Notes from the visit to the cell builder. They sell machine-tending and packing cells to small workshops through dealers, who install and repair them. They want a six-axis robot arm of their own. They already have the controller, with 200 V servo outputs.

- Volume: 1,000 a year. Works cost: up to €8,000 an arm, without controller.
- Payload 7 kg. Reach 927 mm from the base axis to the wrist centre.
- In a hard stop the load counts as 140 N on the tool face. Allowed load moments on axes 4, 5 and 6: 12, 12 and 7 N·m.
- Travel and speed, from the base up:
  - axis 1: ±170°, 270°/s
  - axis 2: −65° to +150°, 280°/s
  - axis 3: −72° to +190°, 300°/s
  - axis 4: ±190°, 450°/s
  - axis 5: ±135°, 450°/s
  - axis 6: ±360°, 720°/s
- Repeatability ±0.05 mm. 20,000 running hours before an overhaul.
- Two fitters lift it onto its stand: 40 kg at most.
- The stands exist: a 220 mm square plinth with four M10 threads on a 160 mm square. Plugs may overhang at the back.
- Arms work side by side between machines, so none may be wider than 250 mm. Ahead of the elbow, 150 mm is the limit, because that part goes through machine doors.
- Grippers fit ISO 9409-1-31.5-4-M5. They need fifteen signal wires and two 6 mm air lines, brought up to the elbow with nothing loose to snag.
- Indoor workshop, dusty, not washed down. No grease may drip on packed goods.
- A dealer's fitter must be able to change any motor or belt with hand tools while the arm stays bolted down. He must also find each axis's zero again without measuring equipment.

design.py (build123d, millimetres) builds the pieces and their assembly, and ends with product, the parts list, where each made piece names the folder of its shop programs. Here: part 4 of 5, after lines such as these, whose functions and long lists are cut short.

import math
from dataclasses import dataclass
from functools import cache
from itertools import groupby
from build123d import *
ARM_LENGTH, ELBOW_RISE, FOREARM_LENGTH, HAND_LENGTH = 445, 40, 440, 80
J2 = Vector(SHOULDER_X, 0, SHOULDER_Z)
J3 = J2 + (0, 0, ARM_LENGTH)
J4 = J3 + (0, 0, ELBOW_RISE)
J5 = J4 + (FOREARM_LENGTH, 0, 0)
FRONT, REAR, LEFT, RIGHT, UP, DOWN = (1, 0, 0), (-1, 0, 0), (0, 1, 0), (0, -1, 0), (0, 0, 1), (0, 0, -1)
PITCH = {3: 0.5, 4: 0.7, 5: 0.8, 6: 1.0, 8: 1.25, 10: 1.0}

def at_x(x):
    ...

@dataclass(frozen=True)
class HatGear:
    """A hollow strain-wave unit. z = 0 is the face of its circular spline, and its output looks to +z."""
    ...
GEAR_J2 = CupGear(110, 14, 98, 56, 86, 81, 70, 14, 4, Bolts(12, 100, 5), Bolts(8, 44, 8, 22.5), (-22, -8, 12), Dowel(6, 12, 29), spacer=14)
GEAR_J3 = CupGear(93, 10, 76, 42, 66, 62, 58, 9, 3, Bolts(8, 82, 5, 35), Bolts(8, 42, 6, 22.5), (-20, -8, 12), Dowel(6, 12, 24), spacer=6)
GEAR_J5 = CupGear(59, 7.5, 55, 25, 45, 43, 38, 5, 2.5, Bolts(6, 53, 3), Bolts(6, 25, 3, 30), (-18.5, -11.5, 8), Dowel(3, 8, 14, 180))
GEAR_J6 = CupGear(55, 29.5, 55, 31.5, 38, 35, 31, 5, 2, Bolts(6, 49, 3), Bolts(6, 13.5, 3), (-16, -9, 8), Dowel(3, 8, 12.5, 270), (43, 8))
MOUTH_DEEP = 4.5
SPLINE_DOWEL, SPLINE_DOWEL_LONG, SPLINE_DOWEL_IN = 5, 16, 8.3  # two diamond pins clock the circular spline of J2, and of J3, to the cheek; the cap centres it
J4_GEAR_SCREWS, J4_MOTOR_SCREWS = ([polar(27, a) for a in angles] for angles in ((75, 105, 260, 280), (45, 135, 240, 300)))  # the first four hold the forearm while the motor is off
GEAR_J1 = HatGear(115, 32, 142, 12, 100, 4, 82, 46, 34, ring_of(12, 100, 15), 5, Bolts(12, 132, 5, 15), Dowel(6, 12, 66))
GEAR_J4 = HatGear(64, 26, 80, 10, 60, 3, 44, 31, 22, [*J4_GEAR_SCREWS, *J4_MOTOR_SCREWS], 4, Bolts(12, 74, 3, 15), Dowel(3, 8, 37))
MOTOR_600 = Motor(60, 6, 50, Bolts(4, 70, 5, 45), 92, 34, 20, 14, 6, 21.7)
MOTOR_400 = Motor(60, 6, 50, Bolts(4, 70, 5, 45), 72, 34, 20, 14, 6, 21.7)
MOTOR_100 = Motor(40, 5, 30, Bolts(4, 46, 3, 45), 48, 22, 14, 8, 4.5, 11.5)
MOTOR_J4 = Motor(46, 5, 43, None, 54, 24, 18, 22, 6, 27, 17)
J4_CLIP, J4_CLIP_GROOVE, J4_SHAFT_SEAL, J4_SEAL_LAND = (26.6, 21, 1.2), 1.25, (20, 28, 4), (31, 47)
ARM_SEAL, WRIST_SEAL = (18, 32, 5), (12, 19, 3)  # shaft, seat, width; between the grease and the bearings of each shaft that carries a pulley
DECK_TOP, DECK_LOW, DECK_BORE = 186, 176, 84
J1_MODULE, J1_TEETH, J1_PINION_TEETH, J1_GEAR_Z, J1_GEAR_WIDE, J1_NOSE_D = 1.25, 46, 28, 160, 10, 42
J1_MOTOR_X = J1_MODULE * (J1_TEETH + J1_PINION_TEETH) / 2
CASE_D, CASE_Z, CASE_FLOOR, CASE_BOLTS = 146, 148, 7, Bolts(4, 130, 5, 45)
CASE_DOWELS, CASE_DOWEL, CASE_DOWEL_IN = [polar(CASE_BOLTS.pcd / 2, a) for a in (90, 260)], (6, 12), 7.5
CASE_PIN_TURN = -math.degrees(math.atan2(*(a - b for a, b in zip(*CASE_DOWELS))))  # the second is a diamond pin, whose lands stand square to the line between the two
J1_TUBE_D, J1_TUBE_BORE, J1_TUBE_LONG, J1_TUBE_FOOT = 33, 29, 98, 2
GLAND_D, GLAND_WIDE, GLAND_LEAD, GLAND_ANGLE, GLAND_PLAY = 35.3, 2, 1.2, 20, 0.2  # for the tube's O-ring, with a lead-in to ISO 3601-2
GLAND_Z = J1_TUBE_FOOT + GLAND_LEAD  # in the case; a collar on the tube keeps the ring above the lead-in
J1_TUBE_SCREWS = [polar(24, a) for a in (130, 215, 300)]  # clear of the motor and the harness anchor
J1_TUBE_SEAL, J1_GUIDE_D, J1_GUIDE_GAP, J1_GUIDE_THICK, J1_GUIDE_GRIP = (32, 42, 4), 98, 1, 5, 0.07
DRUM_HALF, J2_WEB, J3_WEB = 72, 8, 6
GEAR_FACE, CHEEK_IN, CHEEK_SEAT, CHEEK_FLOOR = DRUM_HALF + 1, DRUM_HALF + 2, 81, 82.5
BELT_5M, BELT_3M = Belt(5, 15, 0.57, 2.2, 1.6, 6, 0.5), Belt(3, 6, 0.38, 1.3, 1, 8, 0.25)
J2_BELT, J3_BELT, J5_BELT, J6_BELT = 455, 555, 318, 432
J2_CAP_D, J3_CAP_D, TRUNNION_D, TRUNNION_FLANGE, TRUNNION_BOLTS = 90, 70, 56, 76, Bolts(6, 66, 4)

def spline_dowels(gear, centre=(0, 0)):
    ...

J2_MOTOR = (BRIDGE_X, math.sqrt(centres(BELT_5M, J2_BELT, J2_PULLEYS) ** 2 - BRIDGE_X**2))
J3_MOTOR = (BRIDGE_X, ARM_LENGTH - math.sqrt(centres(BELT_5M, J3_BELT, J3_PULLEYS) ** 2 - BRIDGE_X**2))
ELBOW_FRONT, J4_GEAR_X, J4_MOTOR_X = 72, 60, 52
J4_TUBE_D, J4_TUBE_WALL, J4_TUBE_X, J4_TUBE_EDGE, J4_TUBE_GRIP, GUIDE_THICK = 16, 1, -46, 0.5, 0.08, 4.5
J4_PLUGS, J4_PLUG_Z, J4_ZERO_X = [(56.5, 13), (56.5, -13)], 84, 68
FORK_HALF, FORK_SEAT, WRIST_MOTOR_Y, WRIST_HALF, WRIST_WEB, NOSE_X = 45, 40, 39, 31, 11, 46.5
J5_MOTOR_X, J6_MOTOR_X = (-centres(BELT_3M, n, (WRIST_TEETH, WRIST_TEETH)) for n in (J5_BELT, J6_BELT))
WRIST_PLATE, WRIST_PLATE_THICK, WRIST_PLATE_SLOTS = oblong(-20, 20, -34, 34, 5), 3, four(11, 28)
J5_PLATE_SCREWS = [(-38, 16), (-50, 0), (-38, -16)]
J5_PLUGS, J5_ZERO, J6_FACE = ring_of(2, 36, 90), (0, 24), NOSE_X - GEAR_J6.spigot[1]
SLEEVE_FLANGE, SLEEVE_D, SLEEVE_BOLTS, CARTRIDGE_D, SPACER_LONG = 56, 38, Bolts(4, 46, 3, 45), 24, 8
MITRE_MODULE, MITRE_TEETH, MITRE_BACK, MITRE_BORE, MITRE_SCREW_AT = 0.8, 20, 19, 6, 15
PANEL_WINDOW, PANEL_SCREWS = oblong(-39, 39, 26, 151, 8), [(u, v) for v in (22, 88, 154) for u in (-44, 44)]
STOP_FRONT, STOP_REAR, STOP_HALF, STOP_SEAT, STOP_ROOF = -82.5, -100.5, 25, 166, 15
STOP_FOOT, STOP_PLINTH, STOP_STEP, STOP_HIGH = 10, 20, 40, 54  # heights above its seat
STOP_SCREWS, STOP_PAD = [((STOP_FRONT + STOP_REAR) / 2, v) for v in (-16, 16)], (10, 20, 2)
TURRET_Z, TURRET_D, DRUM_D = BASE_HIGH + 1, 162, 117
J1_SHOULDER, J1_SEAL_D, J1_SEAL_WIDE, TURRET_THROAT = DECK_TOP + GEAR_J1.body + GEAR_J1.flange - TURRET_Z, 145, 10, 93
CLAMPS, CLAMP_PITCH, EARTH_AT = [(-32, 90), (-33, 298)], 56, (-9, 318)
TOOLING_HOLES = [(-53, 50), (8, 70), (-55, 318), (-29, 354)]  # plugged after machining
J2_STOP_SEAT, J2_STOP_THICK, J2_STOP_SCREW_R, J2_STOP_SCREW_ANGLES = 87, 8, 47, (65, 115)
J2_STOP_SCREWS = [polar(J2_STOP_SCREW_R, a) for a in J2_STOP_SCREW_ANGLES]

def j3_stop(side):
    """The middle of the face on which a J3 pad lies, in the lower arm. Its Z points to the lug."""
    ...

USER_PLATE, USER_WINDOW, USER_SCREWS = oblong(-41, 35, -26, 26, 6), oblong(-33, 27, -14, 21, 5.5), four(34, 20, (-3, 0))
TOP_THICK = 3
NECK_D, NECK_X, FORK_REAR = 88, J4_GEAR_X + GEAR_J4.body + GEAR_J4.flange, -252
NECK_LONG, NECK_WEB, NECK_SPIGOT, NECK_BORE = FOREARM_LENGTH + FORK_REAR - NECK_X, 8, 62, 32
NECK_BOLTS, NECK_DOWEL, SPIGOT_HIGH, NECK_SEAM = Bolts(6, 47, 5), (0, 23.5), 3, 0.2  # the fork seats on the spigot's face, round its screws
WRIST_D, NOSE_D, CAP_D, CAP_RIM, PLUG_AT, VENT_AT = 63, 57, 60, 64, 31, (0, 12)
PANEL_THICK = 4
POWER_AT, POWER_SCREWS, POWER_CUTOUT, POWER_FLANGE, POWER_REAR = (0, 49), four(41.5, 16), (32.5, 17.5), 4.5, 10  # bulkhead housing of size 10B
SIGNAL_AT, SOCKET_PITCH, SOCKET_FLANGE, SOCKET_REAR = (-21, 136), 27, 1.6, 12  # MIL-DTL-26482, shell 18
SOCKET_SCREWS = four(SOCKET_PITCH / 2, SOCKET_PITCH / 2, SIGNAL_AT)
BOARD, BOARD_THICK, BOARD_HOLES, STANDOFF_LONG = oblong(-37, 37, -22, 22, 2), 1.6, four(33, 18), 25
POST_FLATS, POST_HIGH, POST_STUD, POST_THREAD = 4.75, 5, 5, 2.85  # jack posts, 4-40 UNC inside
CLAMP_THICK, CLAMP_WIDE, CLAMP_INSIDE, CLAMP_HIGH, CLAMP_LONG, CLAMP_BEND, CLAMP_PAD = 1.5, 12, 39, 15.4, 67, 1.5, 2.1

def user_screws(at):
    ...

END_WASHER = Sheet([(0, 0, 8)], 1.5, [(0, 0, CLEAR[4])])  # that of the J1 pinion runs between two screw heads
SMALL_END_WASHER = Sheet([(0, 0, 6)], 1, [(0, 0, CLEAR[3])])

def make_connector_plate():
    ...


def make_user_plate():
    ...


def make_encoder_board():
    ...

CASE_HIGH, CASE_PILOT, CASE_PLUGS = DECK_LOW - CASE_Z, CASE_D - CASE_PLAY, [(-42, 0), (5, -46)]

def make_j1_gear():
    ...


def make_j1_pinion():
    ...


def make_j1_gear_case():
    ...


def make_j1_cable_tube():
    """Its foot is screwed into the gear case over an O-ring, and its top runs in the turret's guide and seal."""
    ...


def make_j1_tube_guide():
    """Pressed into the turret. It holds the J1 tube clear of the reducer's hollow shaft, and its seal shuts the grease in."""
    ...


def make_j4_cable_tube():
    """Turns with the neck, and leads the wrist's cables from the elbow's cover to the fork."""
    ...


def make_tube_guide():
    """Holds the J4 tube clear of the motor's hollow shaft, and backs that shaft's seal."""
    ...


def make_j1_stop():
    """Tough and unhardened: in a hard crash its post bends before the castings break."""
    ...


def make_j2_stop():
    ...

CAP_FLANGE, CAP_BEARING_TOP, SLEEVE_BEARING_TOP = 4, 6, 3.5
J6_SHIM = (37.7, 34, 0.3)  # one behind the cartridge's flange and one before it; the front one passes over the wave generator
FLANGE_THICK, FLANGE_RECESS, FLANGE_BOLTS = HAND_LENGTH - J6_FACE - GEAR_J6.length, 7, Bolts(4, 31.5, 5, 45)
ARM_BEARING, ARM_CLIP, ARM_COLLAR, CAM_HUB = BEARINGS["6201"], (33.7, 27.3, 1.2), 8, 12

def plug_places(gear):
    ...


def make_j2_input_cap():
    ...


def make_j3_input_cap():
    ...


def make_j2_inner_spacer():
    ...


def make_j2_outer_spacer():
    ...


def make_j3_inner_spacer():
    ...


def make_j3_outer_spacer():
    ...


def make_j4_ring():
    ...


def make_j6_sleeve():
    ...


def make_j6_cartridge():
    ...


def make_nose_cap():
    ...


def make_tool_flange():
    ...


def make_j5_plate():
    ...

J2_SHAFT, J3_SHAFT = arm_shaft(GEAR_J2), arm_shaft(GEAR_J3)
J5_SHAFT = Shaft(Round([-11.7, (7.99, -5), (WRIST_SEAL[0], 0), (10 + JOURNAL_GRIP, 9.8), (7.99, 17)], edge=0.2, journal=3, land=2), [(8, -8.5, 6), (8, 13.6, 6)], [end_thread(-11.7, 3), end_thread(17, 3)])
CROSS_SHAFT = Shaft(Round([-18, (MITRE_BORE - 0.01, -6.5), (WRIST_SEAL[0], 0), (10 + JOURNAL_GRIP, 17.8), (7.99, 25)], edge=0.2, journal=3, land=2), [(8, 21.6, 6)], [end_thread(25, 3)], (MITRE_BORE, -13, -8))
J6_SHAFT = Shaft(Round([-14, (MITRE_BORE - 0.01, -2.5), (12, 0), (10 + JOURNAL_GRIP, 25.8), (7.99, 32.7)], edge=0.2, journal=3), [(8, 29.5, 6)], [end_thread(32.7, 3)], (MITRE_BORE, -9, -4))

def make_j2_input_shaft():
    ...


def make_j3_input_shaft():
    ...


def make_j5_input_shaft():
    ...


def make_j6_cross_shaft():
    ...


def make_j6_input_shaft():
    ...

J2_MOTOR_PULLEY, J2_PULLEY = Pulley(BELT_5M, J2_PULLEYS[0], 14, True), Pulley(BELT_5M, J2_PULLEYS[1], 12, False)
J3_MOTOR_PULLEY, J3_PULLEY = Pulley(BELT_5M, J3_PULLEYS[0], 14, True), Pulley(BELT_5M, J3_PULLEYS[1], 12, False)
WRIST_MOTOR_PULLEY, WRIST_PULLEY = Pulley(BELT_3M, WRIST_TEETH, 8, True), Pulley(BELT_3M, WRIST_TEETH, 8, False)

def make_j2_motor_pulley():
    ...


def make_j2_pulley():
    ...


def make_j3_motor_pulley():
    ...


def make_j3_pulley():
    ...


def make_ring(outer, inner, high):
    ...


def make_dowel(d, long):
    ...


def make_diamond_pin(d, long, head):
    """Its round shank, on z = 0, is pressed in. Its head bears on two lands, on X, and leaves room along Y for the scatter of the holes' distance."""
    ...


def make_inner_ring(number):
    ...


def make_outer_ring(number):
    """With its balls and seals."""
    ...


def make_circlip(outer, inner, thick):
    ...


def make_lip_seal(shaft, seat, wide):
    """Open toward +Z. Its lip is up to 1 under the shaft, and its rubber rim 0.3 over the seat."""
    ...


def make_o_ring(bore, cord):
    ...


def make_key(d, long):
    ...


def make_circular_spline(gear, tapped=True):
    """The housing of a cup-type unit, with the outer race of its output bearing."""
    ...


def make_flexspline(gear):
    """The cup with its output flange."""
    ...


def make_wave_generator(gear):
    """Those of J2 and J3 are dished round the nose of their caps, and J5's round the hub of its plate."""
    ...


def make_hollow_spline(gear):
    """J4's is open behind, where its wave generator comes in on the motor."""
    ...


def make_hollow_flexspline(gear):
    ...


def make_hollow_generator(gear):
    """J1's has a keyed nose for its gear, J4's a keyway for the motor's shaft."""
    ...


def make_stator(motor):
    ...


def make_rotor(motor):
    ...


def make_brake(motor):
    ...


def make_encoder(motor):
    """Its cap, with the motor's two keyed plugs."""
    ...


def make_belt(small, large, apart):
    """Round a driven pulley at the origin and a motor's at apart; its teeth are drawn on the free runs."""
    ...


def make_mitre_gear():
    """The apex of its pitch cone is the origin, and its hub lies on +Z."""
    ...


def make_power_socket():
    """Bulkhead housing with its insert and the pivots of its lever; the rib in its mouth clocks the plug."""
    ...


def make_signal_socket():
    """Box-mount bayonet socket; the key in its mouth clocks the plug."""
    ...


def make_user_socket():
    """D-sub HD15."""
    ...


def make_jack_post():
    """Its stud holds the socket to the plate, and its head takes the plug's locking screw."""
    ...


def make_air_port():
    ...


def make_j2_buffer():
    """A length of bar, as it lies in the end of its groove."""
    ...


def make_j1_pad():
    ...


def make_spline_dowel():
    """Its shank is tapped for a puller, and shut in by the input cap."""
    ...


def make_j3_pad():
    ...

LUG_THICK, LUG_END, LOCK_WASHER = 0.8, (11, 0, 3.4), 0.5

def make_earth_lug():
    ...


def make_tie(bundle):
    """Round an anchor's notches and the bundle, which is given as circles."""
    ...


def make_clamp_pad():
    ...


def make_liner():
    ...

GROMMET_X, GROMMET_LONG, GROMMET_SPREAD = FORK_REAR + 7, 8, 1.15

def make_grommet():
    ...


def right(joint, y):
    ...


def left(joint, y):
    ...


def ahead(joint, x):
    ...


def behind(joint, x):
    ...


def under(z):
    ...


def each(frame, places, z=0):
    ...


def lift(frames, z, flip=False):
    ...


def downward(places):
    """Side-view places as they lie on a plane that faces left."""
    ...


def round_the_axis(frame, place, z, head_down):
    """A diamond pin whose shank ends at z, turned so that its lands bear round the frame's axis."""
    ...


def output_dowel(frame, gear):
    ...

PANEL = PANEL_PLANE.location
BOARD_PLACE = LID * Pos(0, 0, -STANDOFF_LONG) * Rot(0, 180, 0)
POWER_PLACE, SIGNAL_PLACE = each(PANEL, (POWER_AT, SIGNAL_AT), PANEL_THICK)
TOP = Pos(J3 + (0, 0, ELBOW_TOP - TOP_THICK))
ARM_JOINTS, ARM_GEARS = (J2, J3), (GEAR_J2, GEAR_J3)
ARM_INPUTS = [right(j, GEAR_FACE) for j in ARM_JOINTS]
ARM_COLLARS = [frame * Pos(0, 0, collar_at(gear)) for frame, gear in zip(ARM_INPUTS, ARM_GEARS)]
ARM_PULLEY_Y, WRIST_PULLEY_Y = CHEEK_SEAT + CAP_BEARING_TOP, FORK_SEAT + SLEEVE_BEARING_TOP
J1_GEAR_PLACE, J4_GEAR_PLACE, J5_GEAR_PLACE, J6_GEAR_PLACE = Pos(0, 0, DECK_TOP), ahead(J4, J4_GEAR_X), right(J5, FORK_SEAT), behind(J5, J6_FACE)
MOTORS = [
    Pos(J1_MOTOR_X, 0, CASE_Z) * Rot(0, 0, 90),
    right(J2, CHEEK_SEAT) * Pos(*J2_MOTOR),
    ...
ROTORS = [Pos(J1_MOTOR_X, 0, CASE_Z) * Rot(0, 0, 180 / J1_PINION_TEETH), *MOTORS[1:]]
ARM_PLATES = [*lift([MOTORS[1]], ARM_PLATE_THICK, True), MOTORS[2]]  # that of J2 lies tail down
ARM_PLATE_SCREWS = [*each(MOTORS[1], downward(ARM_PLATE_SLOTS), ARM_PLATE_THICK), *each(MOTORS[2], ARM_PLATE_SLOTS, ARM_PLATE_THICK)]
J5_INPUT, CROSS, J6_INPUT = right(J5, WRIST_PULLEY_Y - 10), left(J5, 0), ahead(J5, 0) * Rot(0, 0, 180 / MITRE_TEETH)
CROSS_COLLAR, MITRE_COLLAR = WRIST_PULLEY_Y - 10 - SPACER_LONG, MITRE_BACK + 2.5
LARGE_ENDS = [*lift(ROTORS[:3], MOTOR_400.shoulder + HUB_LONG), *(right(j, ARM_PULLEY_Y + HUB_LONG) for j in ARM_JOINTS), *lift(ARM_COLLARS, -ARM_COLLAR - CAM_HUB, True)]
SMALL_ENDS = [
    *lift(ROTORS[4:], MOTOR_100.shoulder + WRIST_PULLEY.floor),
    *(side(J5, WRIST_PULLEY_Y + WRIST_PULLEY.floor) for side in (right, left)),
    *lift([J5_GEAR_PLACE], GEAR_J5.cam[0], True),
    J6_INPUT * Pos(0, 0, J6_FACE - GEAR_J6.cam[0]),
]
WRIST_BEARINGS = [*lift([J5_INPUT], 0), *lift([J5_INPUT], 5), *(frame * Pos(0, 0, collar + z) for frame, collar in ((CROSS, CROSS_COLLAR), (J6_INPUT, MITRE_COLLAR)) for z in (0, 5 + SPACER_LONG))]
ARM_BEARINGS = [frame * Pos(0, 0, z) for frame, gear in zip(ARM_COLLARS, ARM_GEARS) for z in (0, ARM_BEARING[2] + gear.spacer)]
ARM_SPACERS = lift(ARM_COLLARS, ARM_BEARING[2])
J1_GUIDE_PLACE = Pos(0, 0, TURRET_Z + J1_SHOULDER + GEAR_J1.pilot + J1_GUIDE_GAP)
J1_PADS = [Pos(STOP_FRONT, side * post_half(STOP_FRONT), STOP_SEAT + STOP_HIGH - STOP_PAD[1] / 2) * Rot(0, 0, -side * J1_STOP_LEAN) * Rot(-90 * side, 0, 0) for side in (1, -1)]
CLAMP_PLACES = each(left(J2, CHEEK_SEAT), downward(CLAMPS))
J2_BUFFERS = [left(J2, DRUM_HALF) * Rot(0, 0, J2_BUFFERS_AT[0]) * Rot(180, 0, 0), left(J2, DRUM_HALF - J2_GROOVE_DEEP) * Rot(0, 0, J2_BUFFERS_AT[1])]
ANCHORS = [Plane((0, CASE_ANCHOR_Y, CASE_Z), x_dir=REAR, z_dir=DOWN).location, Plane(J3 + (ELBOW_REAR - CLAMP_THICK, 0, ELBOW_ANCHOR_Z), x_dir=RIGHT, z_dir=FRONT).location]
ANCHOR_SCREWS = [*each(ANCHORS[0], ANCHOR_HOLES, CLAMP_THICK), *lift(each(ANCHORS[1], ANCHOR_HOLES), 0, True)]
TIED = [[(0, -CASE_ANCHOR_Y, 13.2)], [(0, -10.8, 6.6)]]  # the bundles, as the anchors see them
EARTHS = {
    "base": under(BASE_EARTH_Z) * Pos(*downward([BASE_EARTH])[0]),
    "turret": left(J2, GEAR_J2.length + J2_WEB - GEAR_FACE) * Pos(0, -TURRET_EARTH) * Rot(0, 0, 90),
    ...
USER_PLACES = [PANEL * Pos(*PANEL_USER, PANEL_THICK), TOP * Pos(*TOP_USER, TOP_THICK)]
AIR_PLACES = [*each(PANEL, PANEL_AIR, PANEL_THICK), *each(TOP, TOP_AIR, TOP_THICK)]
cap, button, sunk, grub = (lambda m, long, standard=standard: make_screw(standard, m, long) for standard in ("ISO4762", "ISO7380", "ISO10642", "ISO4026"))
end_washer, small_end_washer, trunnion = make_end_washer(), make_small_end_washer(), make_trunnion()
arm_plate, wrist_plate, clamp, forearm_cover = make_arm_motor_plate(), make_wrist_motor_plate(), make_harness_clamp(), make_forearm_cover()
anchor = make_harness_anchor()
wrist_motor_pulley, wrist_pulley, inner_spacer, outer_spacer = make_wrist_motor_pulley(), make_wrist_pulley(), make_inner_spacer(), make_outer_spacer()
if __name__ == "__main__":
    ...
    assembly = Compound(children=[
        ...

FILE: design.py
        PANEL * make_connector_plate(),  # Connector plate-1
        *[p * button(4, 10) for p in each(PANEL, PANEL_SCREWS, PANEL_THICK)],  # Panel screw
        POWER_PLACE * make_power_socket(),  # Power socket-1
        *[p * button(4, 8) for p in each(POWER_PLACE, POWER_SCREWS, POWER_FLANGE)],  # Power socket screw
        SIGNAL_PLACE * make_signal_socket(),  # Signal socket-1
        *[p * button(3, 5) for p in each(PANEL, SOCKET_SCREWS, PANEL_THICK + SOCKET_FLANGE)],  # Socket screw
        *[p * make_ring(4.2, 3, STANDOFF_LONG) for p in each(BOARD_PLACE, BOARD_HOLES, -STANDOFF_LONG)],  # Standoff
        BOARD_PLACE * make_encoder_board(),  # Encoder board-1
        *[p * button(3, 6) for p in each(BOARD_PLACE, BOARD_HOLES, BOARD_THICK)],  # Board screw
        TOP * make_user_plate(),  # User plate-1
        *[p * button(3, 8) for p in each(TOP, USER_SCREWS, TOP_THICK)],  # User plate screw
        *[p * make_user_socket() for p in USER_PLACES],  # User socket
        *[p * make_jack_post() for frame in USER_PLACES for p in each(frame, user_screws((0, 0)), 1)],  # Jack post
        *[p * make_air_port() for p in AIR_PLACES],  # Air port
        *[p * grub(6, 6) for p in each(right(J2, CHEEK_FLOOR), TOOLING_HOLES, -2) + each(left(J2, CHEEK_FLOOR), downward(TOOLING_HOLES), -2)],  # Tooling plug
        *[p * make_clamp_pad() for p in CLAMP_PLACES + lift(CLAMP_PLACES, CLAMP_HIGH - CLAMP_PAD)],  # Clamp pad
        *[p * clamp for p in CLAMP_PLACES],  # Harness clamp
        *[p * button(4, 8) for frame in CLAMP_PLACES for p in each(frame, [(-CLAMP_PITCH / 2, 0), (CLAMP_PITCH / 2, 0)], CLAMP_THICK)],  # Clamp screw
        *[p * anchor for p in ANCHORS],  # Harness anchor
        *[p * button(4, 8) for p in ANCHOR_SCREWS],  # Anchor screw
        ANCHORS[0] * make_tie(TIED[0]),  # Base cable tie-1
        ANCHORS[1] * make_tie(TIED[1]),  # Elbow cable tie-1
        *[left(j, CHEEK_SEAT + 4) * make_liner() for j in ARM_JOINTS],  # Trunnion liner
        ahead(J5, GROMMET_X) * make_grommet(),  # Neck grommet-1
        *[p * make_ring(8, 4.3, LOCK_WASHER) for p in EARTHS.values()],  # Earth washer
        *[p * make_earth_lug() for p in lift(EARTHS.values(), LOCK_WASHER)],  # Earth lug
        *[p * button(4, 8) for p in lift(EARTHS.values(), LOCK_WASHER + LUG_THICK)],  # Earth screw
        Pos(0, 0, STOP_SEAT) * make_j1_stop(),  # J1 stop-1
        *[p * cap(8, 25) for p in each(Pos(0, 0, STOP_SEAT), STOP_SCREWS, STOP_FOOT)],  # J1 stop screw
        *[p * make_j1_pad() for p in J1_PADS],  # J1 stop pad
        left(J2, J2_STOP_SEAT) * make_j2_stop(),  # J2 stop-1
        *[p * cap(6, 20) for p in each(left(J2, J2_STOP_SEAT), J2_STOP_SCREWS, J2_STOP_THICK)],  # J2 stop screw
        *[p * make_j2_buffer() for p in J2_BUFFERS],  # J2 buffer
        *[Pos(J2) * j3_stop(side) * make_j3_pad() for side in (-1, 1)],  # J3 stop pad
        *[output_dowel(p, gear) * make_diamond_pin(6, 12, 6) for p, gear in zip((J1_GEAR_PLACE, *ARM_INPUTS), (GEAR_J1, *ARM_GEARS))],  # Output dowel
        *[output_dowel(p, gear) * make_diamond_pin(3, 8, 4) for p, gear in zip((J4_GEAR_PLACE, J5_GEAR_PLACE, J6_GEAR_PLACE), (GEAR_J4, GEAR_J5, GEAR_J6))],  # Small output dowel
        *[MOTORS[k] * make_stator(MOTOR_400) for k in (0, 2)],  # Stator 400 W
        *[ROTORS[k] * make_rotor(MOTOR_400) for k in (0, 2)],  # Rotor 400 W
        *[MOTORS[k] * make_brake(MOTOR_400) for k in (0, 2)],  # Brake 400 W
        *[MOTORS[k] * make_encoder(MOTOR_400) for k in (0, 2)],  # Encoder 400 W
        MOTORS[1] * make_stator(MOTOR_600),  # Stator 600 W-1
        ROTORS[1] * make_rotor(MOTOR_600),  # Rotor 600 W-1
        MOTORS[1] * make_brake(MOTOR_600),  # Brake 600 W-1
        MOTORS[1] * make_encoder(MOTOR_600),  # Encoder 600 W-1
        MOTORS[3] * make_stator(MOTOR_J4),  # Stator J4-1
        ROTORS[3] * make_rotor(MOTOR_J4),  # Rotor J4-1
        MOTORS[3] * make_brake(MOTOR_J4),  # Brake J4-1
        MOTORS[3] * make_encoder(MOTOR_J4),  # Encoder J4-1
        *[MOTORS[k] * make_stator(MOTOR_100) for k in (4, 5)],  # Stator 100 W
        *[ROTORS[k] * make_rotor(MOTOR_100) for k in (4, 5)],  # Rotor 100 W
        *[MOTORS[k] * make_brake(MOTOR_100) for k in (4, 5)],  # Brake 100 W
        *[MOTORS[k] * make_encoder(MOTOR_100) for k in (4, 5)],  # Encoder 100 W
        *[p * make_ring(10, 5.3, 1) for frame in lift(MOTORS[1:3], -MOTOR_400.flange, True) for p in each(frame, MOTOR_400.bolts.at())],  # Arm motor washer
        *[p * cap(5, 14) for frame in lift(MOTORS[1:3], -MOTOR_400.flange, True) for p in each(frame, MOTOR_400.bolts.at(), 1)],  # Arm motor screw
        *[p * cap(3, 8) for frame in lift(MOTORS[4:], -MOTOR_100.flange, True) for p in each(frame, MOTOR_100.bolts.at())],  # Wrist motor screw
        *[p * end_washer for p in LARGE_ENDS],  # End washer
        *[p * button(4, 10) for p in lift(LARGE_ENDS, END_WASHER.thick)],  # End screw
        *[p * small_end_washer for p in SMALL_ENDS],  # Small end washer
        *[p * button(3, 6) for p in lift(SMALL_ENDS, SMALL_END_WASHER.thick)],  # Small end screw
        J1_GEAR_PLACE * make_hollow_spline(GEAR_J1),  # J1 circular spline-1
        J1_GEAR_PLACE * make_hollow_flexspline(GEAR_J1),  # J1 flexspline-1
        J1_GEAR_PLACE * make_hollow_generator(GEAR_J1),  # J1 wave generator-1
        *[p * cap(5, 20) for p in each(under(DECK_LOW), GEAR_J1.bolts)],  # J1 reducer screw
        *[p * cap(5, 20) for p in each(under(DECK_TOP + GEAR_J1.body), GEAR_J1.out_bolts.at())],  # J1 output screw
        Pos(0, 0, TURRET_Z + 1) * make_lip_seal(GEAR_J1.body_d, J1_SEAL_D, J1_SEAL_WIDE),  # J1 seal-1
        Pos(0, 0, J1_GEAR_Z) * make_j1_gear(),  # J1 gear-1
        Pos(0, 0, J1_GEAR_Z - 1.75) * make_circlip(49, J1_NOSE_D - 2.5, 1.75),  # J1 gear circlip-1
        ROTORS[0] * Pos(0, 0, MOTOR_400.shoulder) * make_j1_pinion(),  # J1 pinion-1
        Pos(0, 0, CASE_Z) * make_j1_gear_case(),  # J1 gear case-1
        Pos(*CASE_DOWELS[0], DECK_LOW - CASE_DOWEL_IN) * make_dowel(*CASE_DOWEL),  # Gear case dowel-1
        Pos(*CASE_DOWELS[1], DECK_LOW - CASE_DOWEL_IN) * Rot(0, 0, CASE_PIN_TURN) * make_diamond_pin(*CASE_DOWEL, CASE_DOWEL[1] - CASE_DOWEL_IN),  # Gear case pin-1
        *[p * cap(5, 40) for p in each(under(CASE_Z), CASE_BOLTS.at())],  # Gear case screw
        *[p * grub(6, 6) for p in each(under(CASE_Z), downward(CASE_PLUGS))],  # Gear case plug
        *[p * cap(5, 12) for p in each(under(CASE_Z - MOTOR_400.flange), MOTOR_400.bolts.at((J1_MOTOR_X, 0)))],  # J1 motor screw
        Pos(0, 0, CASE_Z) * make_j1_cable_tube(),  # J1 cable tube-1
        Pos(0, 0, CASE_Z + GLAND_Z + GLAND_WIDE / 2) * make_o_ring(J1_TUBE_D - 0.5, 1.5),  # J1 tube O-ring-1
        *[p * make_ring(7, 3.2, 0.5) for p in each(under(CASE_Z), downward(J1_TUBE_SCREWS))],  # J1 tube washer
        *[p * button(3, 8) for p in each(under(CASE_Z), downward(J1_TUBE_SCREWS), 0.5)],  # J1 tube screw
        J1_GUIDE_PLACE * make_j1_tube_guide(),  # J1 tube guide-1
        lift([J1_GUIDE_PLACE], J1_GUIDE_THICK + J1_TUBE_SEAL[2], True)[0] * make_lip_seal(*J1_TUBE_SEAL),  # J1 tube seal-1
        ARM_INPUTS[0] * make_circular_spline(GEAR_J2),  # J2 circular spline-1
        ARM_INPUTS[0] * make_flexspline(GEAR_J2),  # J2 flexspline-1
        ARM_INPUTS[0] * make_wave_generator(GEAR_J2),  # J2 wave generator-1
        *[p * cap(8, 20) for p in each(left(J2, GEAR_J2.length + J2_WEB - GEAR_FACE), GEAR_J2.out_bolts.at())],  # J2 output screw
        right(J2, CHEEK_SEAT) * make_j2_input_cap(),  # J2 input cap-1
        right(J2, CHEEK_SEAT - 10.1) * make_o_ring(83, 1.5),  # J2 O-ring-1
        *[p * cap(5, 20) for p in each(right(J2, CHEEK_SEAT), GEAR_J2.bolts.at(), CAP_FLANGE)],  # J2 reducer screw
        right(J2, ARM_PULLEY_Y) * make_j2_pulley(),  # J2 pulley-1
        ROTORS[1] * Pos(0, 0, MOTOR_600.shoulder) * make_j2_motor_pulley(),  # J2 motor pulley-1
        right(J2, ARM_PULLEY_Y) * make_belt(J2_MOTOR_PULLEY, J2_PULLEY, J2_MOTOR),  # J2 belt-1
        ARM_INPUTS[1] * make_circular_spline(GEAR_J3),  # J3 circular spline-1
        ARM_INPUTS[1] * make_flexspline(GEAR_J3),  # J3 flexspline-1
        ARM_INPUTS[1] * make_wave_generator(GEAR_J3),  # J3 wave generator-1
        *[p * cap(6, 16) for p in each(left(J3, GEAR_J3.length + J3_WEB - GEAR_FACE), GEAR_J3.out_bolts.at())],  # J3 output screw
        right(J3, CHEEK_SEAT) * make_j3_input_cap(),  # J3 input cap-1
        right(J3, CHEEK_SEAT - 10.1) * make_o_ring(63, 1.5),  # J3 O-ring-1
        *[p * cap(5, 20) for p in each(right(J3, CHEEK_SEAT), GEAR_J3.bolts.at(), CAP_FLANGE)],  # J3 reducer screw
        right(J3, ARM_PULLEY_Y) * make_j3_pulley(),  # J3 pulley-1
        ROTORS[2] * Pos(0, 0, MOTOR_400.shoulder) * make_j3_motor_pulley(),  # J3 motor pulley-1
        right(J3, ARM_PULLEY_Y) * make_belt(J3_MOTOR_PULLEY, J3_PULLEY, (J3_MOTOR[0], J3_MOTOR[1] - ARM_LENGTH)),  # J3 belt-1
        *[p * grub(5, 5) for j, gear in zip(ARM_JOINTS, ARM_GEARS) for p in each(right(j, CHEEK_SEAT), plug_places(gear), CAP_FLANGE)],  # Grease plug
        *[round_the_axis(frame, p, SPLINE_DOWEL_LONG - SPLINE_DOWEL_IN, True) * make_spline_dowel() for frame, gear in zip(ARM_INPUTS, ARM_GEARS) for p in spline_dowels(gear)],  # Spline dowel
        ARM_COLLARS[0] * make_j2_input_shaft(),  # J2 input shaft-1
        ARM_COLLARS[1] * make_j3_input_shaft(),  # J3 input shaft-1
        *[frame * Pos(0, 0, z) * make_key(d, long) for frame, shaft in zip(ARM_COLLARS, (J2_SHAFT, J3_SHAFT)) for d, z, long in shaft.keys],  # Key
        *[p * make_inner_ring("6201") for p in ARM_BEARINGS],  # Input bearing inner
        *[p * make_outer_ring("6201") for p in ARM_BEARINGS],  # Input bearing outer
        ARM_SPACERS[0] * make_j2_inner_spacer(),  # J2 inner spacer-1
        ARM_SPACERS[0] * make_j2_outer_spacer(),  # J2 outer spacer-1
        ARM_SPACERS[1] * make_j3_inner_spacer(),  # J3 inner spacer-1
        ARM_SPACERS[1] * make_j3_outer_spacer(),  # J3 outer spacer-1
        *[p * make_circlip(*ARM_CLIP) for p in lift(ARM_COLLARS, -ARM_CLIP[2])],  # Circlip
        *[p * make_lip_seal(*ARM_SEAL) for p in lift(ARM_COLLARS, -1.7, True)],  # Input seal
        *[left(j, CHEEK_SEAT) * trunnion for j in ARM_JOINTS],  # Trunnion
        *[p * cap(4, 10) for j in ARM_JOINTS for p in each(left(j, CHEEK_SEAT), TRUNNION_BOLTS.at(), 4)],  # Trunnion screw
        *[left(j, DRUM_HALF - 7) * make_inner_ring("6810") for j in ARM_JOINTS],  # Support bearing inner
        *[left(j, DRUM_HALF - 7) * make_outer_ring("6810") for j in ARM_JOINTS],  # Support bearing outer
        *[p * arm_plate for p in ARM_PLATES],  # Arm motor plate
        *[p * make_ring(9, 4.3, 0.8) for p in ARM_PLATE_SCREWS],  # Arm plate washer
        *[p * cap(4, 16) for p in lift(ARM_PLATE_SCREWS, 0.8)],  # Arm plate screw
        J4_GEAR_PLACE * make_hollow_spline(GEAR_J4),  # J4 circular spline-1
        J4_GEAR_PLACE * make_hollow_flexspline(GEAR_J4),  # J4 flexspline-1
        J4_GEAR_PLACE * make_hollow_generator(GEAR_J4),  # J4 wave generator-1
        ROTORS[3] * Pos(0, 0, MOTOR_J4.shaft) * make_circlip(*J4_CLIP),  # J4 circlip-1
        behind(J4, NECK_X + GEAR_J4.pilot) * make_lip_seal(*J4_SHAFT_SEAL),  # J4 shaft seal-1
        *[p * cap(4, 16) for p in each(behind(J4, J4_MOTOR_X), J4_GEAR_SCREWS)],  # J4 reducer screw
        *[p * cap(4, 20) for p in each(behind(J4, J4_MOTOR_X - MOTOR_J4.flange), J4_MOTOR_SCREWS)],  # J4 motor screw
        *[p * grub(5, 5) for p in each(Pos(J3), J4_PLUGS, J4_PLUG_Z)],  # J4 grease plug
        ahead(J4, ELBOW_FRONT + 1) * make_j4_ring(),  # J4 ring-1
        *[p * cap(3, 20) for p in each(behind(J4, ELBOW_FRONT + 10), GEAR_J4.out_bolts.at())],  # J4 output screw
        ahead(J4, ELBOW_FRONT + 1.5) * make_lip_seal(GEAR_J4.body_d, 82, 5),  # J4 seal-1
        ahead(J4, J4_TUBE_X) * make_j4_cable_tube(),  # J4 cable tube-1
        ahead(J4, NECK_X + GEAR_J4.pilot) * make_tube_guide(),  # Tube guide-1
        *[p * cap(5, 20) for p in each(behind(J5, FORK_REAR - NECK_WEB), NECK_BOLTS.at())],  # Neck screw
        round_the_axis(ahead(J5, FORK_REAR + SPIGOT_HIGH), NECK_DOWEL, 6, True) * make_diamond_pin(4, 12, 6),  # Neck dowel-1
        J5_GEAR_PLACE * make_circular_spline(GEAR_J5),  # J5 circular spline-1
        J5_GEAR_PLACE * make_flexspline(GEAR_J5),  # J5 flexspline-1
        J5_GEAR_PLACE * make_wave_generator(GEAR_J5),  # J5 wave generator-1
        *[p * cap(3, 8) for p in each(left(J5, -WRIST_WEB), GEAR_J5.out_bolts.at())],  # J5 output screw
        J5_GEAR_PLACE * make_j5_plate(),  # J5 plate-1
        *[p * sunk(3, 10) for p in each(right(J5, FORK_HALF), GEAR_J5.bolts.at())],  # J5 reducer screw

        *[p * sunk(4, 12) for p in each(right(J5, FORK_HALF), J5_PLATE_SCREWS)],  # J5 plate screw
        *[p * grub(5, 5) for p in each(right(J5, FORK_HALF), J5_PLUGS)],  # J5 grease plug
        J5_INPUT * make_j5_input_shaft(),  # J5 input shaft-1
        left(J5, FORK_SEAT) * make_j6_sleeve(),  # J6 sleeve-1
        *[p * sunk(3, 12) for p in each(left(J5, FORK_HALF), SLEEVE_BOLTS.at())],  # J6 sleeve screw
        left(J5, WRIST_HALF - 7) * make_inner_ring("6805"),  # Wrist support inner-1
        left(J5, WRIST_HALF - 7) * make_outer_ring("6805"),  # Wrist support outer-1
        CROSS * Pos(0, 0, CROSS_COLLAR) * make_j6_cross_shaft(),  # J6 cross shaft-1
        J6_INPUT * Pos(0, 0, MITRE_COLLAR) * make_j6_input_shaft(),  # J6 input shaft-1
        ahead(J5, MITRE_BACK) * make_j6_cartridge(),  # J6 cartridge-1
        *[ahead(J5, x) * make_ring(*J6_SHIM) for x in (J6_FACE - 3, J6_FACE + MOUTH_DEEP - J6_SHIM[2])],  # J6 shim
        *[p * make_mitre_gear() for p in (CROSS, J6_INPUT)],  # Mitre gear
        *[p * at_x(MITRE_BORE / 2 + 3.4).location * Pos(0, MITRE_SCREW_AT) * grub(3, 4) for p in (CROSS, J6_INPUT)],  # Mitre screw
        *[p * make_inner_ring("6800") for p in WRIST_BEARINGS],  # Wrist bearing inner
        *[p * make_outer_ring("6800") for p in WRIST_BEARINGS],  # Wrist bearing outer
        *[p * make_circlip(20, 16.2, 1) for p in lift(WRIST_BEARINGS[::2], -1)],  # Small circlip
        *[p * make_lip_seal(*WRIST_SEAL) for p in lift([J5_INPUT], -1.5, True) + lift([CROSS], CROSS_COLLAR - 2.5, True)],  # Wrist seal
        *[p * inner_spacer for p in lift([WRIST_BEARINGS[k] for k in (2, 4, 5)], 5)],  # Inner spacer
        *[p * outer_spacer for p in lift(WRIST_BEARINGS[2::2], 5)],  # Outer spacer
        *[frame * Pos(0, 0, z) * make_key(d, long) for frame, shaft in zip(WRIST_BEARINGS[::2], (J5_SHAFT, CROSS_SHAFT, J6_SHAFT)) for d, z, long in shaft.keys],  # Small key
        *[side(J5, WRIST_PULLEY_Y) * wrist_pulley for side in (right, left)],  # Wrist pulley
        *[p * wrist_motor_pulley for p in lift(ROTORS[4:], MOTOR_100.shoulder)],  # Wrist motor pulley
        right(J5, WRIST_PULLEY_Y) * make_belt(WRIST_MOTOR_PULLEY, WRIST_PULLEY, (J5_MOTOR_X, 0)),  # J5 belt-1
        left(J5, WRIST_PULLEY_Y) * make_belt(WRIST_MOTOR_PULLEY, WRIST_PULLEY, (J6_MOTOR_X, 0)),  # J6 belt-1
        *[p * wrist_plate for p in MOTORS[4:]],  # Wrist motor plate
        *[p * make_ring(7, 3.2, 0.5) for frame in MOTORS[4:] for p in each(frame, WRIST_PLATE_SLOTS, WRIST_PLATE_THICK)],  # Wrist plate washer
        *[p * cap(3, 8) for frame in MOTORS[4:] for p in each(frame, WRIST_PLATE_SLOTS, WRIST_PLATE_THICK + 0.5)],  # Wrist plate screw
        J6_GEAR_PLACE * make_circular_spline(GEAR_J6, False),  # J6 circular spline-1
        J6_GEAR_PLACE * make_flexspline(GEAR_J6),  # J6 flexspline-1
        J6_INPUT * Pos(0, 0, J6_FACE) * Rot(180, 0, 0) * make_wave_generator(GEAR_J6),  # J6 wave generator-1
        ahead(J5, NOSE_X) * make_nose_cap(),  # Nose cap-1
        *[p * sunk(3, 35) for p in each(ahead(J5, NOSE_X + 26), GEAR_J6.bolts.at())],  # J6 reducer screw
        ahead(J5, HAND_LENGTH - FLANGE_THICK) * make_tool_flange(),  # Tool flange-1
        *[p * cap(3, 8) for p in each(ahead(J5, HAND_LENGTH - FLANGE_RECESS), GEAR_J6.out_bolts.at())],  # J6 output screw
        *[p * grub(5, 5) for p in each(Pos(J5), [(PLUG_AT, 0), VENT_AT], NOSE_D / 2 + 3)],  # Wrist plug
    ])

    BLUE, BLACK, ZINC = "#0452a8 paint", "blackened steel", "zinc steel"
    CAST, ALLOY, SHEET, COVER, SHAFT = "aluminium A356", "aluminium 6061-T6", "steel DC01", "PC-ABS", "alloy steel 42CrMo4"

    def c(name, *numbers):
        """Copies by name: the first, a numbered one, or a run from one number to another."""
        first, last = (numbers[0], numbers[-1]) if numbers else (1, 1)
        return [f"{name}-{k}" for k in range(first, last + 1)]

    def one(*names):
        return [f"{name}-1" for name in names]

    def female(places, m, start, end):
        return [{"male": False, "d": m, "pitch": PITCH[m], "from": [u, v, start], "to": [u, v, end]} for u, v in places]

    def male(m, long):
        return [{"male": True, "d": m, "pitch": PITCH[m], "from": [0, 0, 0], "to": [0, 0, -long]}]

    def unit(name, grams, finish="steel", material="steel", **more):
        return {"bought": name, "grams": grams, "finish": finish, "material": material, **more}

    # Those whose cut edges lie open to the hand are deburred before painting: one at a time in a vibrating trough of plastic chips, with the fits plugged.
    made = {
        (CAST, BLUE): ["Base", "Turret", "Lower arm", "Elbow housing", "Neck", "Fork", "Wrist housing"],
        (COVER, BLUE): ["Right arm cover", "Left arm cover", "Elbow cover", "Forearm cover"],
        (SHEET, BLUE): ["Turret cover", "User plate"],
        (SHEET, ZINC): ["Bottom plate", "Battery lid", "Harness clamp", "Harness anchor", "End washer", "Small end washer"],
        ("mild steel S235", ZINC): ["Connector plate", "Wrist motor plate"],
        (ALLOY, BLUE): ["J4 ring", "Nose cap"],
        (ALLOY, "aluminium"): ["J1 gear case", "Arm motor plate", "J2 input cap", "J3 input cap", "J5 plate", "J6 cartridge", "J1 tube guide", "Wrist pulley", "Wrist motor pulley"],
        ("case-hardening steel 16MnCr5", "steel"): ["J1 gear", "J1 pinion"],
        (SHAFT, "steel"): ["J2 input shaft", "J3 input shaft", "J5 input shaft", "J6 cross shaft", "J6 input shaft"],
        (SHAFT, BLUE): ["J1 stop"],
        ("steel C45", BLACK): ["J2 stop"],
        ("steel C45", "steel"): ["Trunnion", "J6 sleeve", "Inner spacer", "Outer spacer", "J2 inner spacer", "J2 outer spacer", "J3 inner spacer", "J3 outer spacer"],
        ("steel C45", BLUE): ["Tool flange"],
        ("acetal (POM)", "white plastic"): ["Tube guide", "J1 cable tube", "J4 cable tube"],
        ("FR4", "green plastic"): ["Encoder board"],
    }
    # Every screw but those of the covers and the earths is set with medium thread locker, which also seals the plugs and the holes into the grease rooms.
    # The screws of the reducers are of class 12.9; those that bear on a casting are tightened as for 8.8, and the output dowels take the rest of the peak torque.
    # At 7 kN each, the screws of the J2 and J3 circular splines hold 630 and 344 N m by friction; their dowels take the rest of an emergency stop.
    # All covers, lids, plates and sockets, the gear case, the J1 and J4 motors and circular splines and the J5 plate lie on liquid gasket
    standard = {
        "ISO4762 M3x8": ["Wrist motor screw", "J5 output screw", "J6 output screw", "Wrist plate screw"],
        "ISO4762 M3x20": ["J4 output screw"],
        "ISO4762 M4x10": ["Arm cover screw", "Elbow cover screw", "Trunnion screw"],
        "ISO4762 M4x16": ["Arm plate screw", "J4 reducer screw"],
        "ISO4762 M4x20": ["J4 motor screw"],
        "ISO4762 M5x12": ["J1 motor screw"],
        "ISO4762 M5x14": ["Arm motor screw"],
        "ISO4762 M5x20": ["J1 reducer screw", "J1 output screw", "J2 reducer screw", "J3 reducer screw", "Neck screw"],
        "ISO4762 M5x40": ["Gear case screw"],
        "ISO4762 M6x16": ["J3 output screw"],
        "ISO4762 M6x20": ["J2 stop screw"],
        "ISO4762 M8x20": ["J2 output screw"],
        "ISO4762 M8x25": ["J1 stop screw"],
        "ISO7380 M3x5": ["Socket screw", "Battery screw"],
        "ISO7380 M3x6": ["Board screw", "Small end screw"],
        "ISO7380 M3x8": ["Forearm cover screw", "User plate screw", "J1 tube screw"],
        "ISO7380 M4x8": ["Turret cover screw", "Bottom screw", "Power socket screw", "Battery lid screw", "Clamp screw", "Anchor screw", "Earth screw"],
        "ISO7380 M4x10": ["End screw", "Panel screw"],
        "ISO10642 M3x10": ["J5 reducer screw"],
        "ISO10642 M3x12": ["J6 sleeve screw"],
        "ISO10642 M3x35": ["J6 reducer screw"],
        "ISO10642 M4x12": ["J5 plate screw"],
        "ISO4026 M3x4": ["Mitre screw"],
        "ISO4026 M5x5": ["Grease plug", "J4 grease plug", "J5 grease plug", "Wrist plug"],
        "ISO4026 M6x6": ["Gear case plug", "Tooling plug"],
        "ISO7089 M3": ["Wrist plate washer", "J1 tube washer"],
        "ISO7089 M4": ["Arm plate washer"],
        "ISO7089 M5": ["Arm motor washer"],
        "ISO2338 6x12": ["Gear case dowel"],
        "STANDOFF M3x25": ["Standoff"],
        "ORING 83x1.5": ["J2 O-ring"],
        "ORING 63x1.5": ["J3 O-ring"],
        "ORING 32.5x1.5": ["J1 tube O-ring"],
        "BEARING 6800": ["Wrist bearing inner", "Wrist bearing outer"],
        "BEARING 6805": ["Wrist support inner", "Wrist support outer"],
        "BEARING 6201": ["Input bearing inner", "Input bearing outer"],
    }
    pieces = {name: {"folder": name.lower().replace(" ", "_").replace("-", "_"), "material": material, "finish": finish} for (material, finish), names in made.items() for name in names}
    pieces |= {name: {"bought": size} for size, names in standard.items() for name in names}
    for name in ("Arm cover screw", "Forearm cover screw", "Elbow cover screw", "Turret cover screw", "User plate screw", "J6 reducer screw", "J6 output screw", "J4 grease plug", "Wrist plug", "Tooling plug"):
        pieces[name]["finish"] = BLUE  # sprayed with the arm
    for kind, motor, name, grams in (
        ("600 W", MOTOR_600, "AC servo motor 200 V 600 W, 1.91 N m, 60 frame, shaft shortened to order to 14 x 21.7", (1400, 350, 450, 80)),
        ("400 W", MOTOR_400, "AC servo motor 200 V 400 W, 1.27 N m, 60 frame, shaft shortened to order to 14 x 21.7", (1000, 250, 400, 80)),
        ("J4", MOTOR_J4, "hollow-shaft AC servo motor 200 V 150 W, 0.48 N m, built to order", (400, 160, 160, 50)),
        ("100 W", MOTOR_100, "AC servo motor 200 V 100 W, 0.32 N m, 40 frame, shaft shortened to order to 8 x 11.5", (340, 70, 150, 40)),
    ):
        for part, mass, finish in zip(("Stator", "Rotor", "Brake", "Encoder"), grams, ("black paint", "steel", "dark grey paint", "black plastic")):
            pieces[f"{part} {kind}"] = unit(f"{name}, with shaft seal, 24 V brake and 17-bit absolute encoder", mass, finish)
        if not motor.bore:
            m = 3 if motor is MOTOR_100 else 4
            pieces[f"Rotor {kind}"]["threads"] = female([(0, 0)], m, motor.shaft, motor.shaft - 2.5 * m)
    for axis, gear, name, grams in (
        ("J1", GEAR_J1, "size 32, 80:1, 395 N m peak, hollow shaft", (1750, 1000, 750)),
        ("J2", GEAR_J2, "size 32, 100:1, 433 N m peak", (1150, 500, 400)),
        ("J3", GEAR_J3, "size 25, 100:1, 204 N m peak", (680, 240, 210)),
        ("J4", GEAR_J4, "size 17, 80:1, 56 N m peak, hollow, with its wave generator for the motor's shaft", (430, 340, 140)),
        ("J5", GEAR_J5, "size 17, short cup, 80:1, 29 N m peak", (180, 60, 60)),
        ("J6", GEAR_J6, "size 14, long cup, 50:1, 23 N m peak", (240, 45, 35)),
    ):
        for part, mass in zip(("circular spline", "flexspline", "wave generator"), grams):
            pieces[f"{axis} {part}"] = unit(f"strain wave reducer {name}, with crossed-roller output bearing", mass)
        if isinstance(gear, HatGear):
            pieces[f"{axis} circular spline"]["threads"] = female(gear.bolts, gear.m, 0, 12)
        else:
            pieces[f"{axis} circular spline"]["threads"] = female(gear.bolts.at(), gear.bolts.m, 0, -min(gear.flange, 10)) * (axis != "J6")
            pieces[f"{axis} flexspline"]["threads"] = female(gear.out_bolts.at(), gear.out_bolts.m, -gear.length, gear.out_thick + 0.9 - gear.length)
    for axis, size, grams in (("J2", f"{J2_BELT}-5M-{BELT_5M.wide}", 27), ("J3", f"{J3_BELT}-5M-{BELT_5M.wide}", 33), ("J5", f"{J5_BELT}-3M-6", 5), ("J6", f"{J6_BELT}-3M-6", 7)):
        pieces[f"{axis} belt"] = unit(f"toothed belt HTD {size}, glass cord", grams, "black rubber", "rubber")
    for name, pulley, grams in (("J2 pulley", J2_PULLEY, 76), ("J2 motor pulley", J2_MOTOR_PULLEY, 41), ("J3 pulley", J3_PULLEY, 23), ("J3 motor pulley", J3_MOTOR_PULLEY, 16)):
        pieces[name] = unit(f"timing pulley HTD {pulley.teeth}-5M-{BELT_5M.wide}, ISO 13050 H5M, hard anodised, one flange, bore {pulley.bore} H7 with keyway", grams, "aluminium", "aluminium")
    pieces |= {
        "Support bearing inner": unit("ball bearing 6810-2RS, 50 x 65 x 7", 18),
        "Support bearing outer": unit("ball bearing 6810-2RS, 50 x 65 x 7", 34),
        "J1 seal": unit("shaft seal 115 x 145 x 10, NBR", 70, "black rubber", "rubber NBR"),
        "J4 seal": unit("shaft seal 64 x 82 x 5, NBR", 14, "black rubber", "rubber NBR"),
        "J1 tube seal": unit("shaft seal 32 x 42 x 4, NBR", 4, "black rubber", "rubber NBR"),
        "J4 shaft seal": unit("shaft seal 20 x 28 x 4, FKM", 2, "black rubber", "rubber FKM"),
        "Input seal": unit("shaft seal 18 x 32 x 5, FKM", 5, "black rubber", "rubber FKM"),
        "Wrist seal": unit("shaft seal 12 x 19 x 3, FKM", 1, "black rubber", "rubber FKM"),
        "J1 gear circlip": unit("circlip DIN 471 42 x 1.75", 7, BLACK, "spring steel", flexible=True),
        "J4 circlip": unit("circlip DIN 471 22 x 1.2", 1.5, BLACK, "spring steel", flexible=True),
        "Circlip": unit("circlip DIN 472 32 x 1.2", 2.2, BLACK, "spring steel", flexible=True),
        "Small circlip": unit("spiral retaining ring without lugs, for a bore of 19", 1, BLACK, "spring steel", flexible=True),
        "Key": unit("parallel key DIN 6885 A 4 x 4 x 10", 1.2),
        "Small key": unit("parallel key DIN 6885 A 2 x 2 x 6", 0.2),
        "Mitre gear": unit("stock mitre gear, module 0.8, 20 teeth, hardened, bore 6", 11, BLACK, threads=[{"male": False, "d": 3, "pitch": 0.5, "from": [6.5, 0, MITRE_SCREW_AT], "to": [3, 0, MITRE_SCREW_AT]}]),
        "J6 shim": unit("steel shim ring 34 x 37.7, from a set of 0.1 to 0.5 thick, nominally 0.3", 0.5),
        "Power socket": unit("heavy-duty bulkhead connector, size 10B, 42 crimp contacts 250 V 10 A for 0.14 to 2.5 mm2, with leading earth", 150, "grey paint", "aluminium"),
        "Signal socket": unit("panel socket MIL-DTL-26482 18-32, 32 pins", 28, "nickel", "aluminium"),
        "Gear case pin": unit("hardened and ground diamond dowel pin, shank 6 r6 x 7.5, head 5.95 x 4.5", 2.3),
        "Output dowel": unit("hardened and ground diamond dowel pin, shank 6 r6 x 6, head 5.95 x 6", 2.2),
        "Small output dowel": unit("hardened and ground diamond dowel pin, shank 3 s6 x 4, head 2.95 x 4", 0.4),
        "Neck dowel": unit("hardened and ground diamond dowel pin, shank 4 r6 x 6, head 3.95 x 6", 1.0),
        "Spline dowel": unit("hardened and ground diamond dowel pin, shank 5 r6 x 7.7 tapped M3, head 4.95 x 8.3", 1.9),
        "J1 stop pad": unit("polyurethane pad 20 x 10 x 2, 95 Shore A", 0.5, "black rubber", "polyurethane rubber"),
        "J2 buffer": unit("polyurethane bar 24 x 12, 95 Shore A, cut to length", 7, "black rubber", "polyurethane rubber"),
        "J3 stop pad": unit("polyurethane pad 16 x 13 x 8, 92 Shore A", 2, "black rubber", "polyurethane rubber"),
        "Earth washer": unit("serrated lock washer DIN 6798 A 4.3", 0.2, ZINC, "spring steel"),
        "Earth lug": unit("ring terminal M4, for one or two cores of 1.5 mm2", 0.8, "tin", "copper"),
        "Base cable tie": unit("cable tie 4.8 x 160", 1, "black plastic", "PA6", flexible=True),
        "Elbow cable tie": unit("cable tie 4.8 x 120", 0.6, "black plastic", "PA6", flexible=True),
        "Clamp pad": unit("self-adhesive EPDM foam strip 12 x 3, squeezed to 2.1", 0.2, "black rubber", "foam"),
        "Trunnion liner": unit("flanged polymer bush 40 x 44 x 14", 7, "dark grey plastic", "PA6"),
        "Neck grommet": unit("split sealing insert, 34 x 8, for five leads, NBR", 8, "black rubber", "rubber NBR"),
        "User socket": unit("sealed D-sub socket HD15, 24 V 1 A", 8, "nickel"),
        "Jack post": unit("D-sub jack post, 4-40 UNC inside, stud M3 x 5", 0.8, "nickel", "brass", threads=male(3, POST_STUD)),
        "Air port": unit("push-in bulkhead union for 6 mm tube, M10 x 1", 7, "nickel", "brass", threads=male(10, 4.5)),
        "Battery": unit("lithium battery pack 3.6 V 5.4 Ah, two primary AA cells, with fuse and in-line plug", 40, "dark blue plastic", "ABS"),
        "Battery holder": unit("clip holder for a pack of two AA cells", 6, "black plastic", "ABS"),
    }

    def motor(kind, k=1):
        return [f"{part} {kind}-{k}" for part in ("Stator", "Brake", "Encoder")]

    def ends(size, *numbers):
        return [f"{size} {part}-{k}" for k in numbers for part in ("washer", "screw")]

    def rings(name, *numbers):
        return [f"{name} {ring}-{k}" for k in numbers for ring in ("inner", "outer")]

    def earth(k):
        return [f"Earth {part}-{k}" for part in ("washer", "lug", "screw")]

    bodies = {
        "base": one("Base"),
        "turret": one("Turret", "Turret cover", "J1 flexspline", "J1 seal", "J1 tube guide", "J1 tube seal", "J2 flexspline", "Support bearing outer") + earth(2) + c("Turret cover screw", 1, 4) + c("J1 output screw", 1, 12) + c("J2 output screw", 1, 8)
        + c("Output dowel", 1, 2) + c("J2 buffer", 1, 2),
        "lower arm": one("Lower arm", "Right arm cover", "Left arm cover", "J2 stop") + c("J2 stop screw", 1, 2) + c("Spline dowel", 1, 4) + motor("600 W") + c("J3 stop pad", 1, 2) + c("Input seal", 1, 2)
        + [f"{axis} {part}-1" for axis in ("J2", "J3") for part in ("circular spline", "input cap", "outer spacer", "O-ring", "belt")]
        + motor("400 W", 2) + c("Arm cover screw", 1, 16) + c("Harness clamp", 1, 2) + c("Clamp screw", 1, 4) + c("Arm motor screw", 1, 8) + c("J2 reducer screw", 1, GEAR_J2.bolts.count) + c("J3 reducer screw", 1, GEAR_J3.bolts.count)
        + c("Grease plug", 1, 4) + c("Tooling plug", 1, 8) + c("Input bearing outer", 1, 4) + c("Circlip", 1, 2) + c("Trunnion", 1, 2) + c("Trunnion screw", 1, 12) + c("Support bearing inner", 1, 2)
        + earth(3) + c("Clamp pad", 1, 4) + c("Trunnion liner", 1, 2) + c("Arm motor washer", 1, 8) + c("Arm motor plate", 1, 2) + c("Arm plate washer", 1, 8) + c("Arm plate screw", 1, 8),
        "elbow": one("Elbow housing", "Elbow cover", "User plate", "J3 flexspline", "J4 circular spline", "Elbow cable tie") + motor("J4") + c("Support bearing outer", 2) + c("Harness anchor", 2) + c("Anchor screw", 3, 4)
        + c("Elbow cover screw", 1, 4) + c("User plate screw", 1, 4) + c("User socket", 2) + c("Jack post", 3, 4) + c("Air port", 3, 4) + c("J3 output screw", 1, 8) + c("Output dowel", 3)
        + c("J4 reducer screw", 1, 4) + c("J4 motor screw", 1, 4) + c("J4 grease plug", 1, 2) + earth(4),
        "forearm": one("Neck", "Fork", "J4 flexspline", "J4 ring", "J4 seal", "J4 shaft seal", "Neck dowel", "Neck grommet", "Tube guide", "J5 circular spline", "J5 plate", "J6 sleeve", "Wrist support inner", "Outer spacer", "J5 belt", "J6 belt")
        + motor("100 W", 1) + motor("100 W", 2) + c("Forearm cover", 1, 2) + c("Forearm cover screw", 1, 12) + c("Wrist motor screw", 1, 8) + c("J4 output screw", 1, 12) + c("Neck screw", 1, 6)
        + c("J5 reducer screw", 1, 6) + c("J5 plate screw", 1, 3) + c("J6 sleeve screw", 1, 4) + c("Wrist bearing outer", 1, 4) + c("Small circlip", 1, 2) + c("Wrist seal", 1, 2)
        + c("J5 grease plug", 1, 2) + c("Wrist motor plate", 1, 2) + c("Wrist plate washer", 1, 8) + c("Wrist plate screw", 1, 8) + one("J4 cable tube", "Small output dowel") + earth(5),
        "wrist": one("Wrist housing", "J5 flexspline", "Wrist support outer", "J6 cartridge", "J6 circular spline", "Nose cap") + c("Wrist plug", 1, 2) + c("Small output dowel", 2)
        + c("J5 output screw", 1, 6) + c("Wrist bearing outer", 5, 6) + c("Small circlip", 3) + c("J6 shim", 1, 2) + c("Outer spacer", 2) + c("J6 reducer screw", 1, 6),
        "flange": one("Tool flange", "J6 flexspline") + c("J6 output screw", 1, 6) + c("Small output dowel", 3),
        "J1 input": one("J1 wave generator", "J1 gear", "J1 gear circlip"),
        "J1 motor": one("Rotor 400 W", "J1 pinion") + ends("End", 1),
        "J2 input": one("J2 wave generator", "J2 pulley", "J2 input shaft", "J2 inner spacer") + c("Key", 1, 2) + c("Input bearing inner", 1, 2) + ends("End", 4, 6),
        "J2 motor": one("J2 motor pulley", "Rotor 600 W") + ends("End", 2),
        "J3 input": one("J3 wave generator", "J3 pulley", "J3 input shaft", "J3 inner spacer") + c("Key", 3, 4) + c("Input bearing inner", 3, 4) + ends("End", 5, 7),
        "J3 motor": one("J3 motor pulley") + c("Rotor 400 W", 2) + ends("End", 3),
        "J4 motor": one("Rotor J4", "J4 wave generator", "J4 circlip"),
        "J5 input": one("J5 wave generator", "J5 input shaft", "Wrist pulley") + c("Small key", 1, 2) + c("Wrist bearing inner", 1, 2) + ends("Small end", 3, 5),
        "J5 motor": one("Rotor 100 W", "Wrist motor pulley") + ends("Small end", 1),
        "J6 input": one("J6 wave generator", "J6 input shaft") + c("Mitre gear", 2) + c("Mitre screw", 2) + c("Small key", 4) + c("Wrist bearing inner", 5, 6) + c("Inner spacer", 2, 3) + ends("Small end", 6),
        "J6 cross": one("J6 cross shaft", "Mitre gear", "Mitre screw", "Inner spacer") + c("Wrist pulley", 2) + c("Small key", 3) + c("Wrist bearing inner", 3, 4) + ends("Small end", 4),
        "J6 motor": c("Rotor 100 W", 2) + c("Wrist motor pulley", 2) + ends("Small end", 2),
    }

    def hinge(name, on, moves, at, axis, span=None):
        return {"name": name, "type": "hinge", "on": on, "moves": moves, "at": list(at), "axis": list(axis)} | ({"range": span} if span else {})

    def put(copies, way=None, travel=40):
        return {"put": copies} | ({"from": list(way), "travel": travel} if way else {})

    def group(name, steps, way, travel):
        return [{"group": name, "steps": steps}, put([f"@{name}"], way, travel)]

    def held(size, k, way):
        """An end washer and its screw."""
        return [put(c(f"{size} washer", k), way, 20), put(c(f"{size} screw", k), way, 25)]

    def earthed(k, way, travel):
        return [put([copy], way, travel) for copy in earth(k)]

    def reducer(axis):
        return one(f"{axis} circular spline", f"{axis} flexspline")

    def belt(axis):
        # An endless belt: it is looped over the driven pulley, slid onto the motor's and tensioned by the slotted plate
        return {"put": one(f"{axis} belt"), "in_place": "wound"}

    def drum(axis, k, count):
        return [put(c("Output dowel", k + 1), RIGHT, 80), put(reducer(axis), RIGHT, 70), put(c(f"{axis} output screw", 1, count), LEFT, 130), put(rings("Support bearing", k), LEFT, 20)]

    def shoulder(axis, k, count):
        """Trunnion, input cap, motor and belt of J2 (k = 1) or J3 (k = 2)."""
        shaft = [
            put(one(f"{axis} input cap")),
            put(one(f"{axis} O-ring"), LEFT, 30),
            put(rings("Input bearing", 2 * k), LEFT, 50),
            put(one(f"{axis} outer spacer"), LEFT, 40),
            put(one(f"{axis} inner spacer"), LEFT, 40),
            put(rings("Input bearing", 2 * k - 1), LEFT, 30),
            put(c("Circlip", k), LEFT, 15),
            put(c("Input seal", k), LEFT, 15),
            put(one(f"{axis} input shaft"), LEFT, 65),
            put(c("Key", 2 * k - 1), FRONT, 12),
            put(c("Key", 2 * k), RIGHT, 20),
            put(one(f"{axis} wave generator"), LEFT, 40),
            *held("End", 5 + k, LEFT),
            put(c("Grease plug", 2 * k - 1, 2 * k), RIGHT, 15),
            put(one(f"{axis} pulley"), RIGHT, 25),
            *held("End", 3 + k, RIGHT),
        ]
        servo = [
            put(motor("600 W") + one("Rotor 600 W") if k == 1 else motor("400 W", 2) + c("Rotor 400 W", 2)),
            put(c("Arm motor plate", k), RIGHT, 30),
            put(c("Arm motor washer", 4 * k - 3, 4 * k), LEFT, 160),
            put(c("Arm motor screw", 4 * k - 3, 4 * k), LEFT, 160),
            put(one(f"{axis} motor pulley"), RIGHT, 25),
            *held("End", 1 + k, RIGHT),
        ]
        return [
            put(c("Trunnion", k), LEFT, 45),
            put(c("Trunnion screw", 6 * k - 5, 6 * k), LEFT, 30),
            put(c("Trunnion liner", k), LEFT, 30),
            put(c("Spline dowel", 2 * k - 1, 2 * k), RIGHT, 40),
            *group(f"{axis} input", shaft, RIGHT, 75),
            put(c(f"{axis} reducer screw", 1, count), RIGHT, 45),
            *group(f"{axis} servo", servo, RIGHT, 180),
            belt(axis),
            put(c("Arm plate washer", 4 * k - 3, 4 * k), RIGHT, 25),
            put(c("Arm plate screw", 4 * k - 3, 4 * k), RIGHT, 35),
        ]

    def wrist_servo(axis, k, out, back):
        servo = [put(motor("100 W", k) + c("Rotor 100 W", k)), put(c("Wrist motor plate", k), out, 20), put(c("Wrist motor screw", 4 * k - 3, 4 * k), back, 100), put(c("Wrist motor pulley", k), out, 20), *held("Small end", k, out)]
        return [*group(f"{axis} servo", servo, out, 110), belt(axis), put(c("Wrist plate washer", 4 * k - 3, 4 * k), out, 20), put(c("Wrist plate screw", 4 * k - 3, 4 * k), out, 25)]
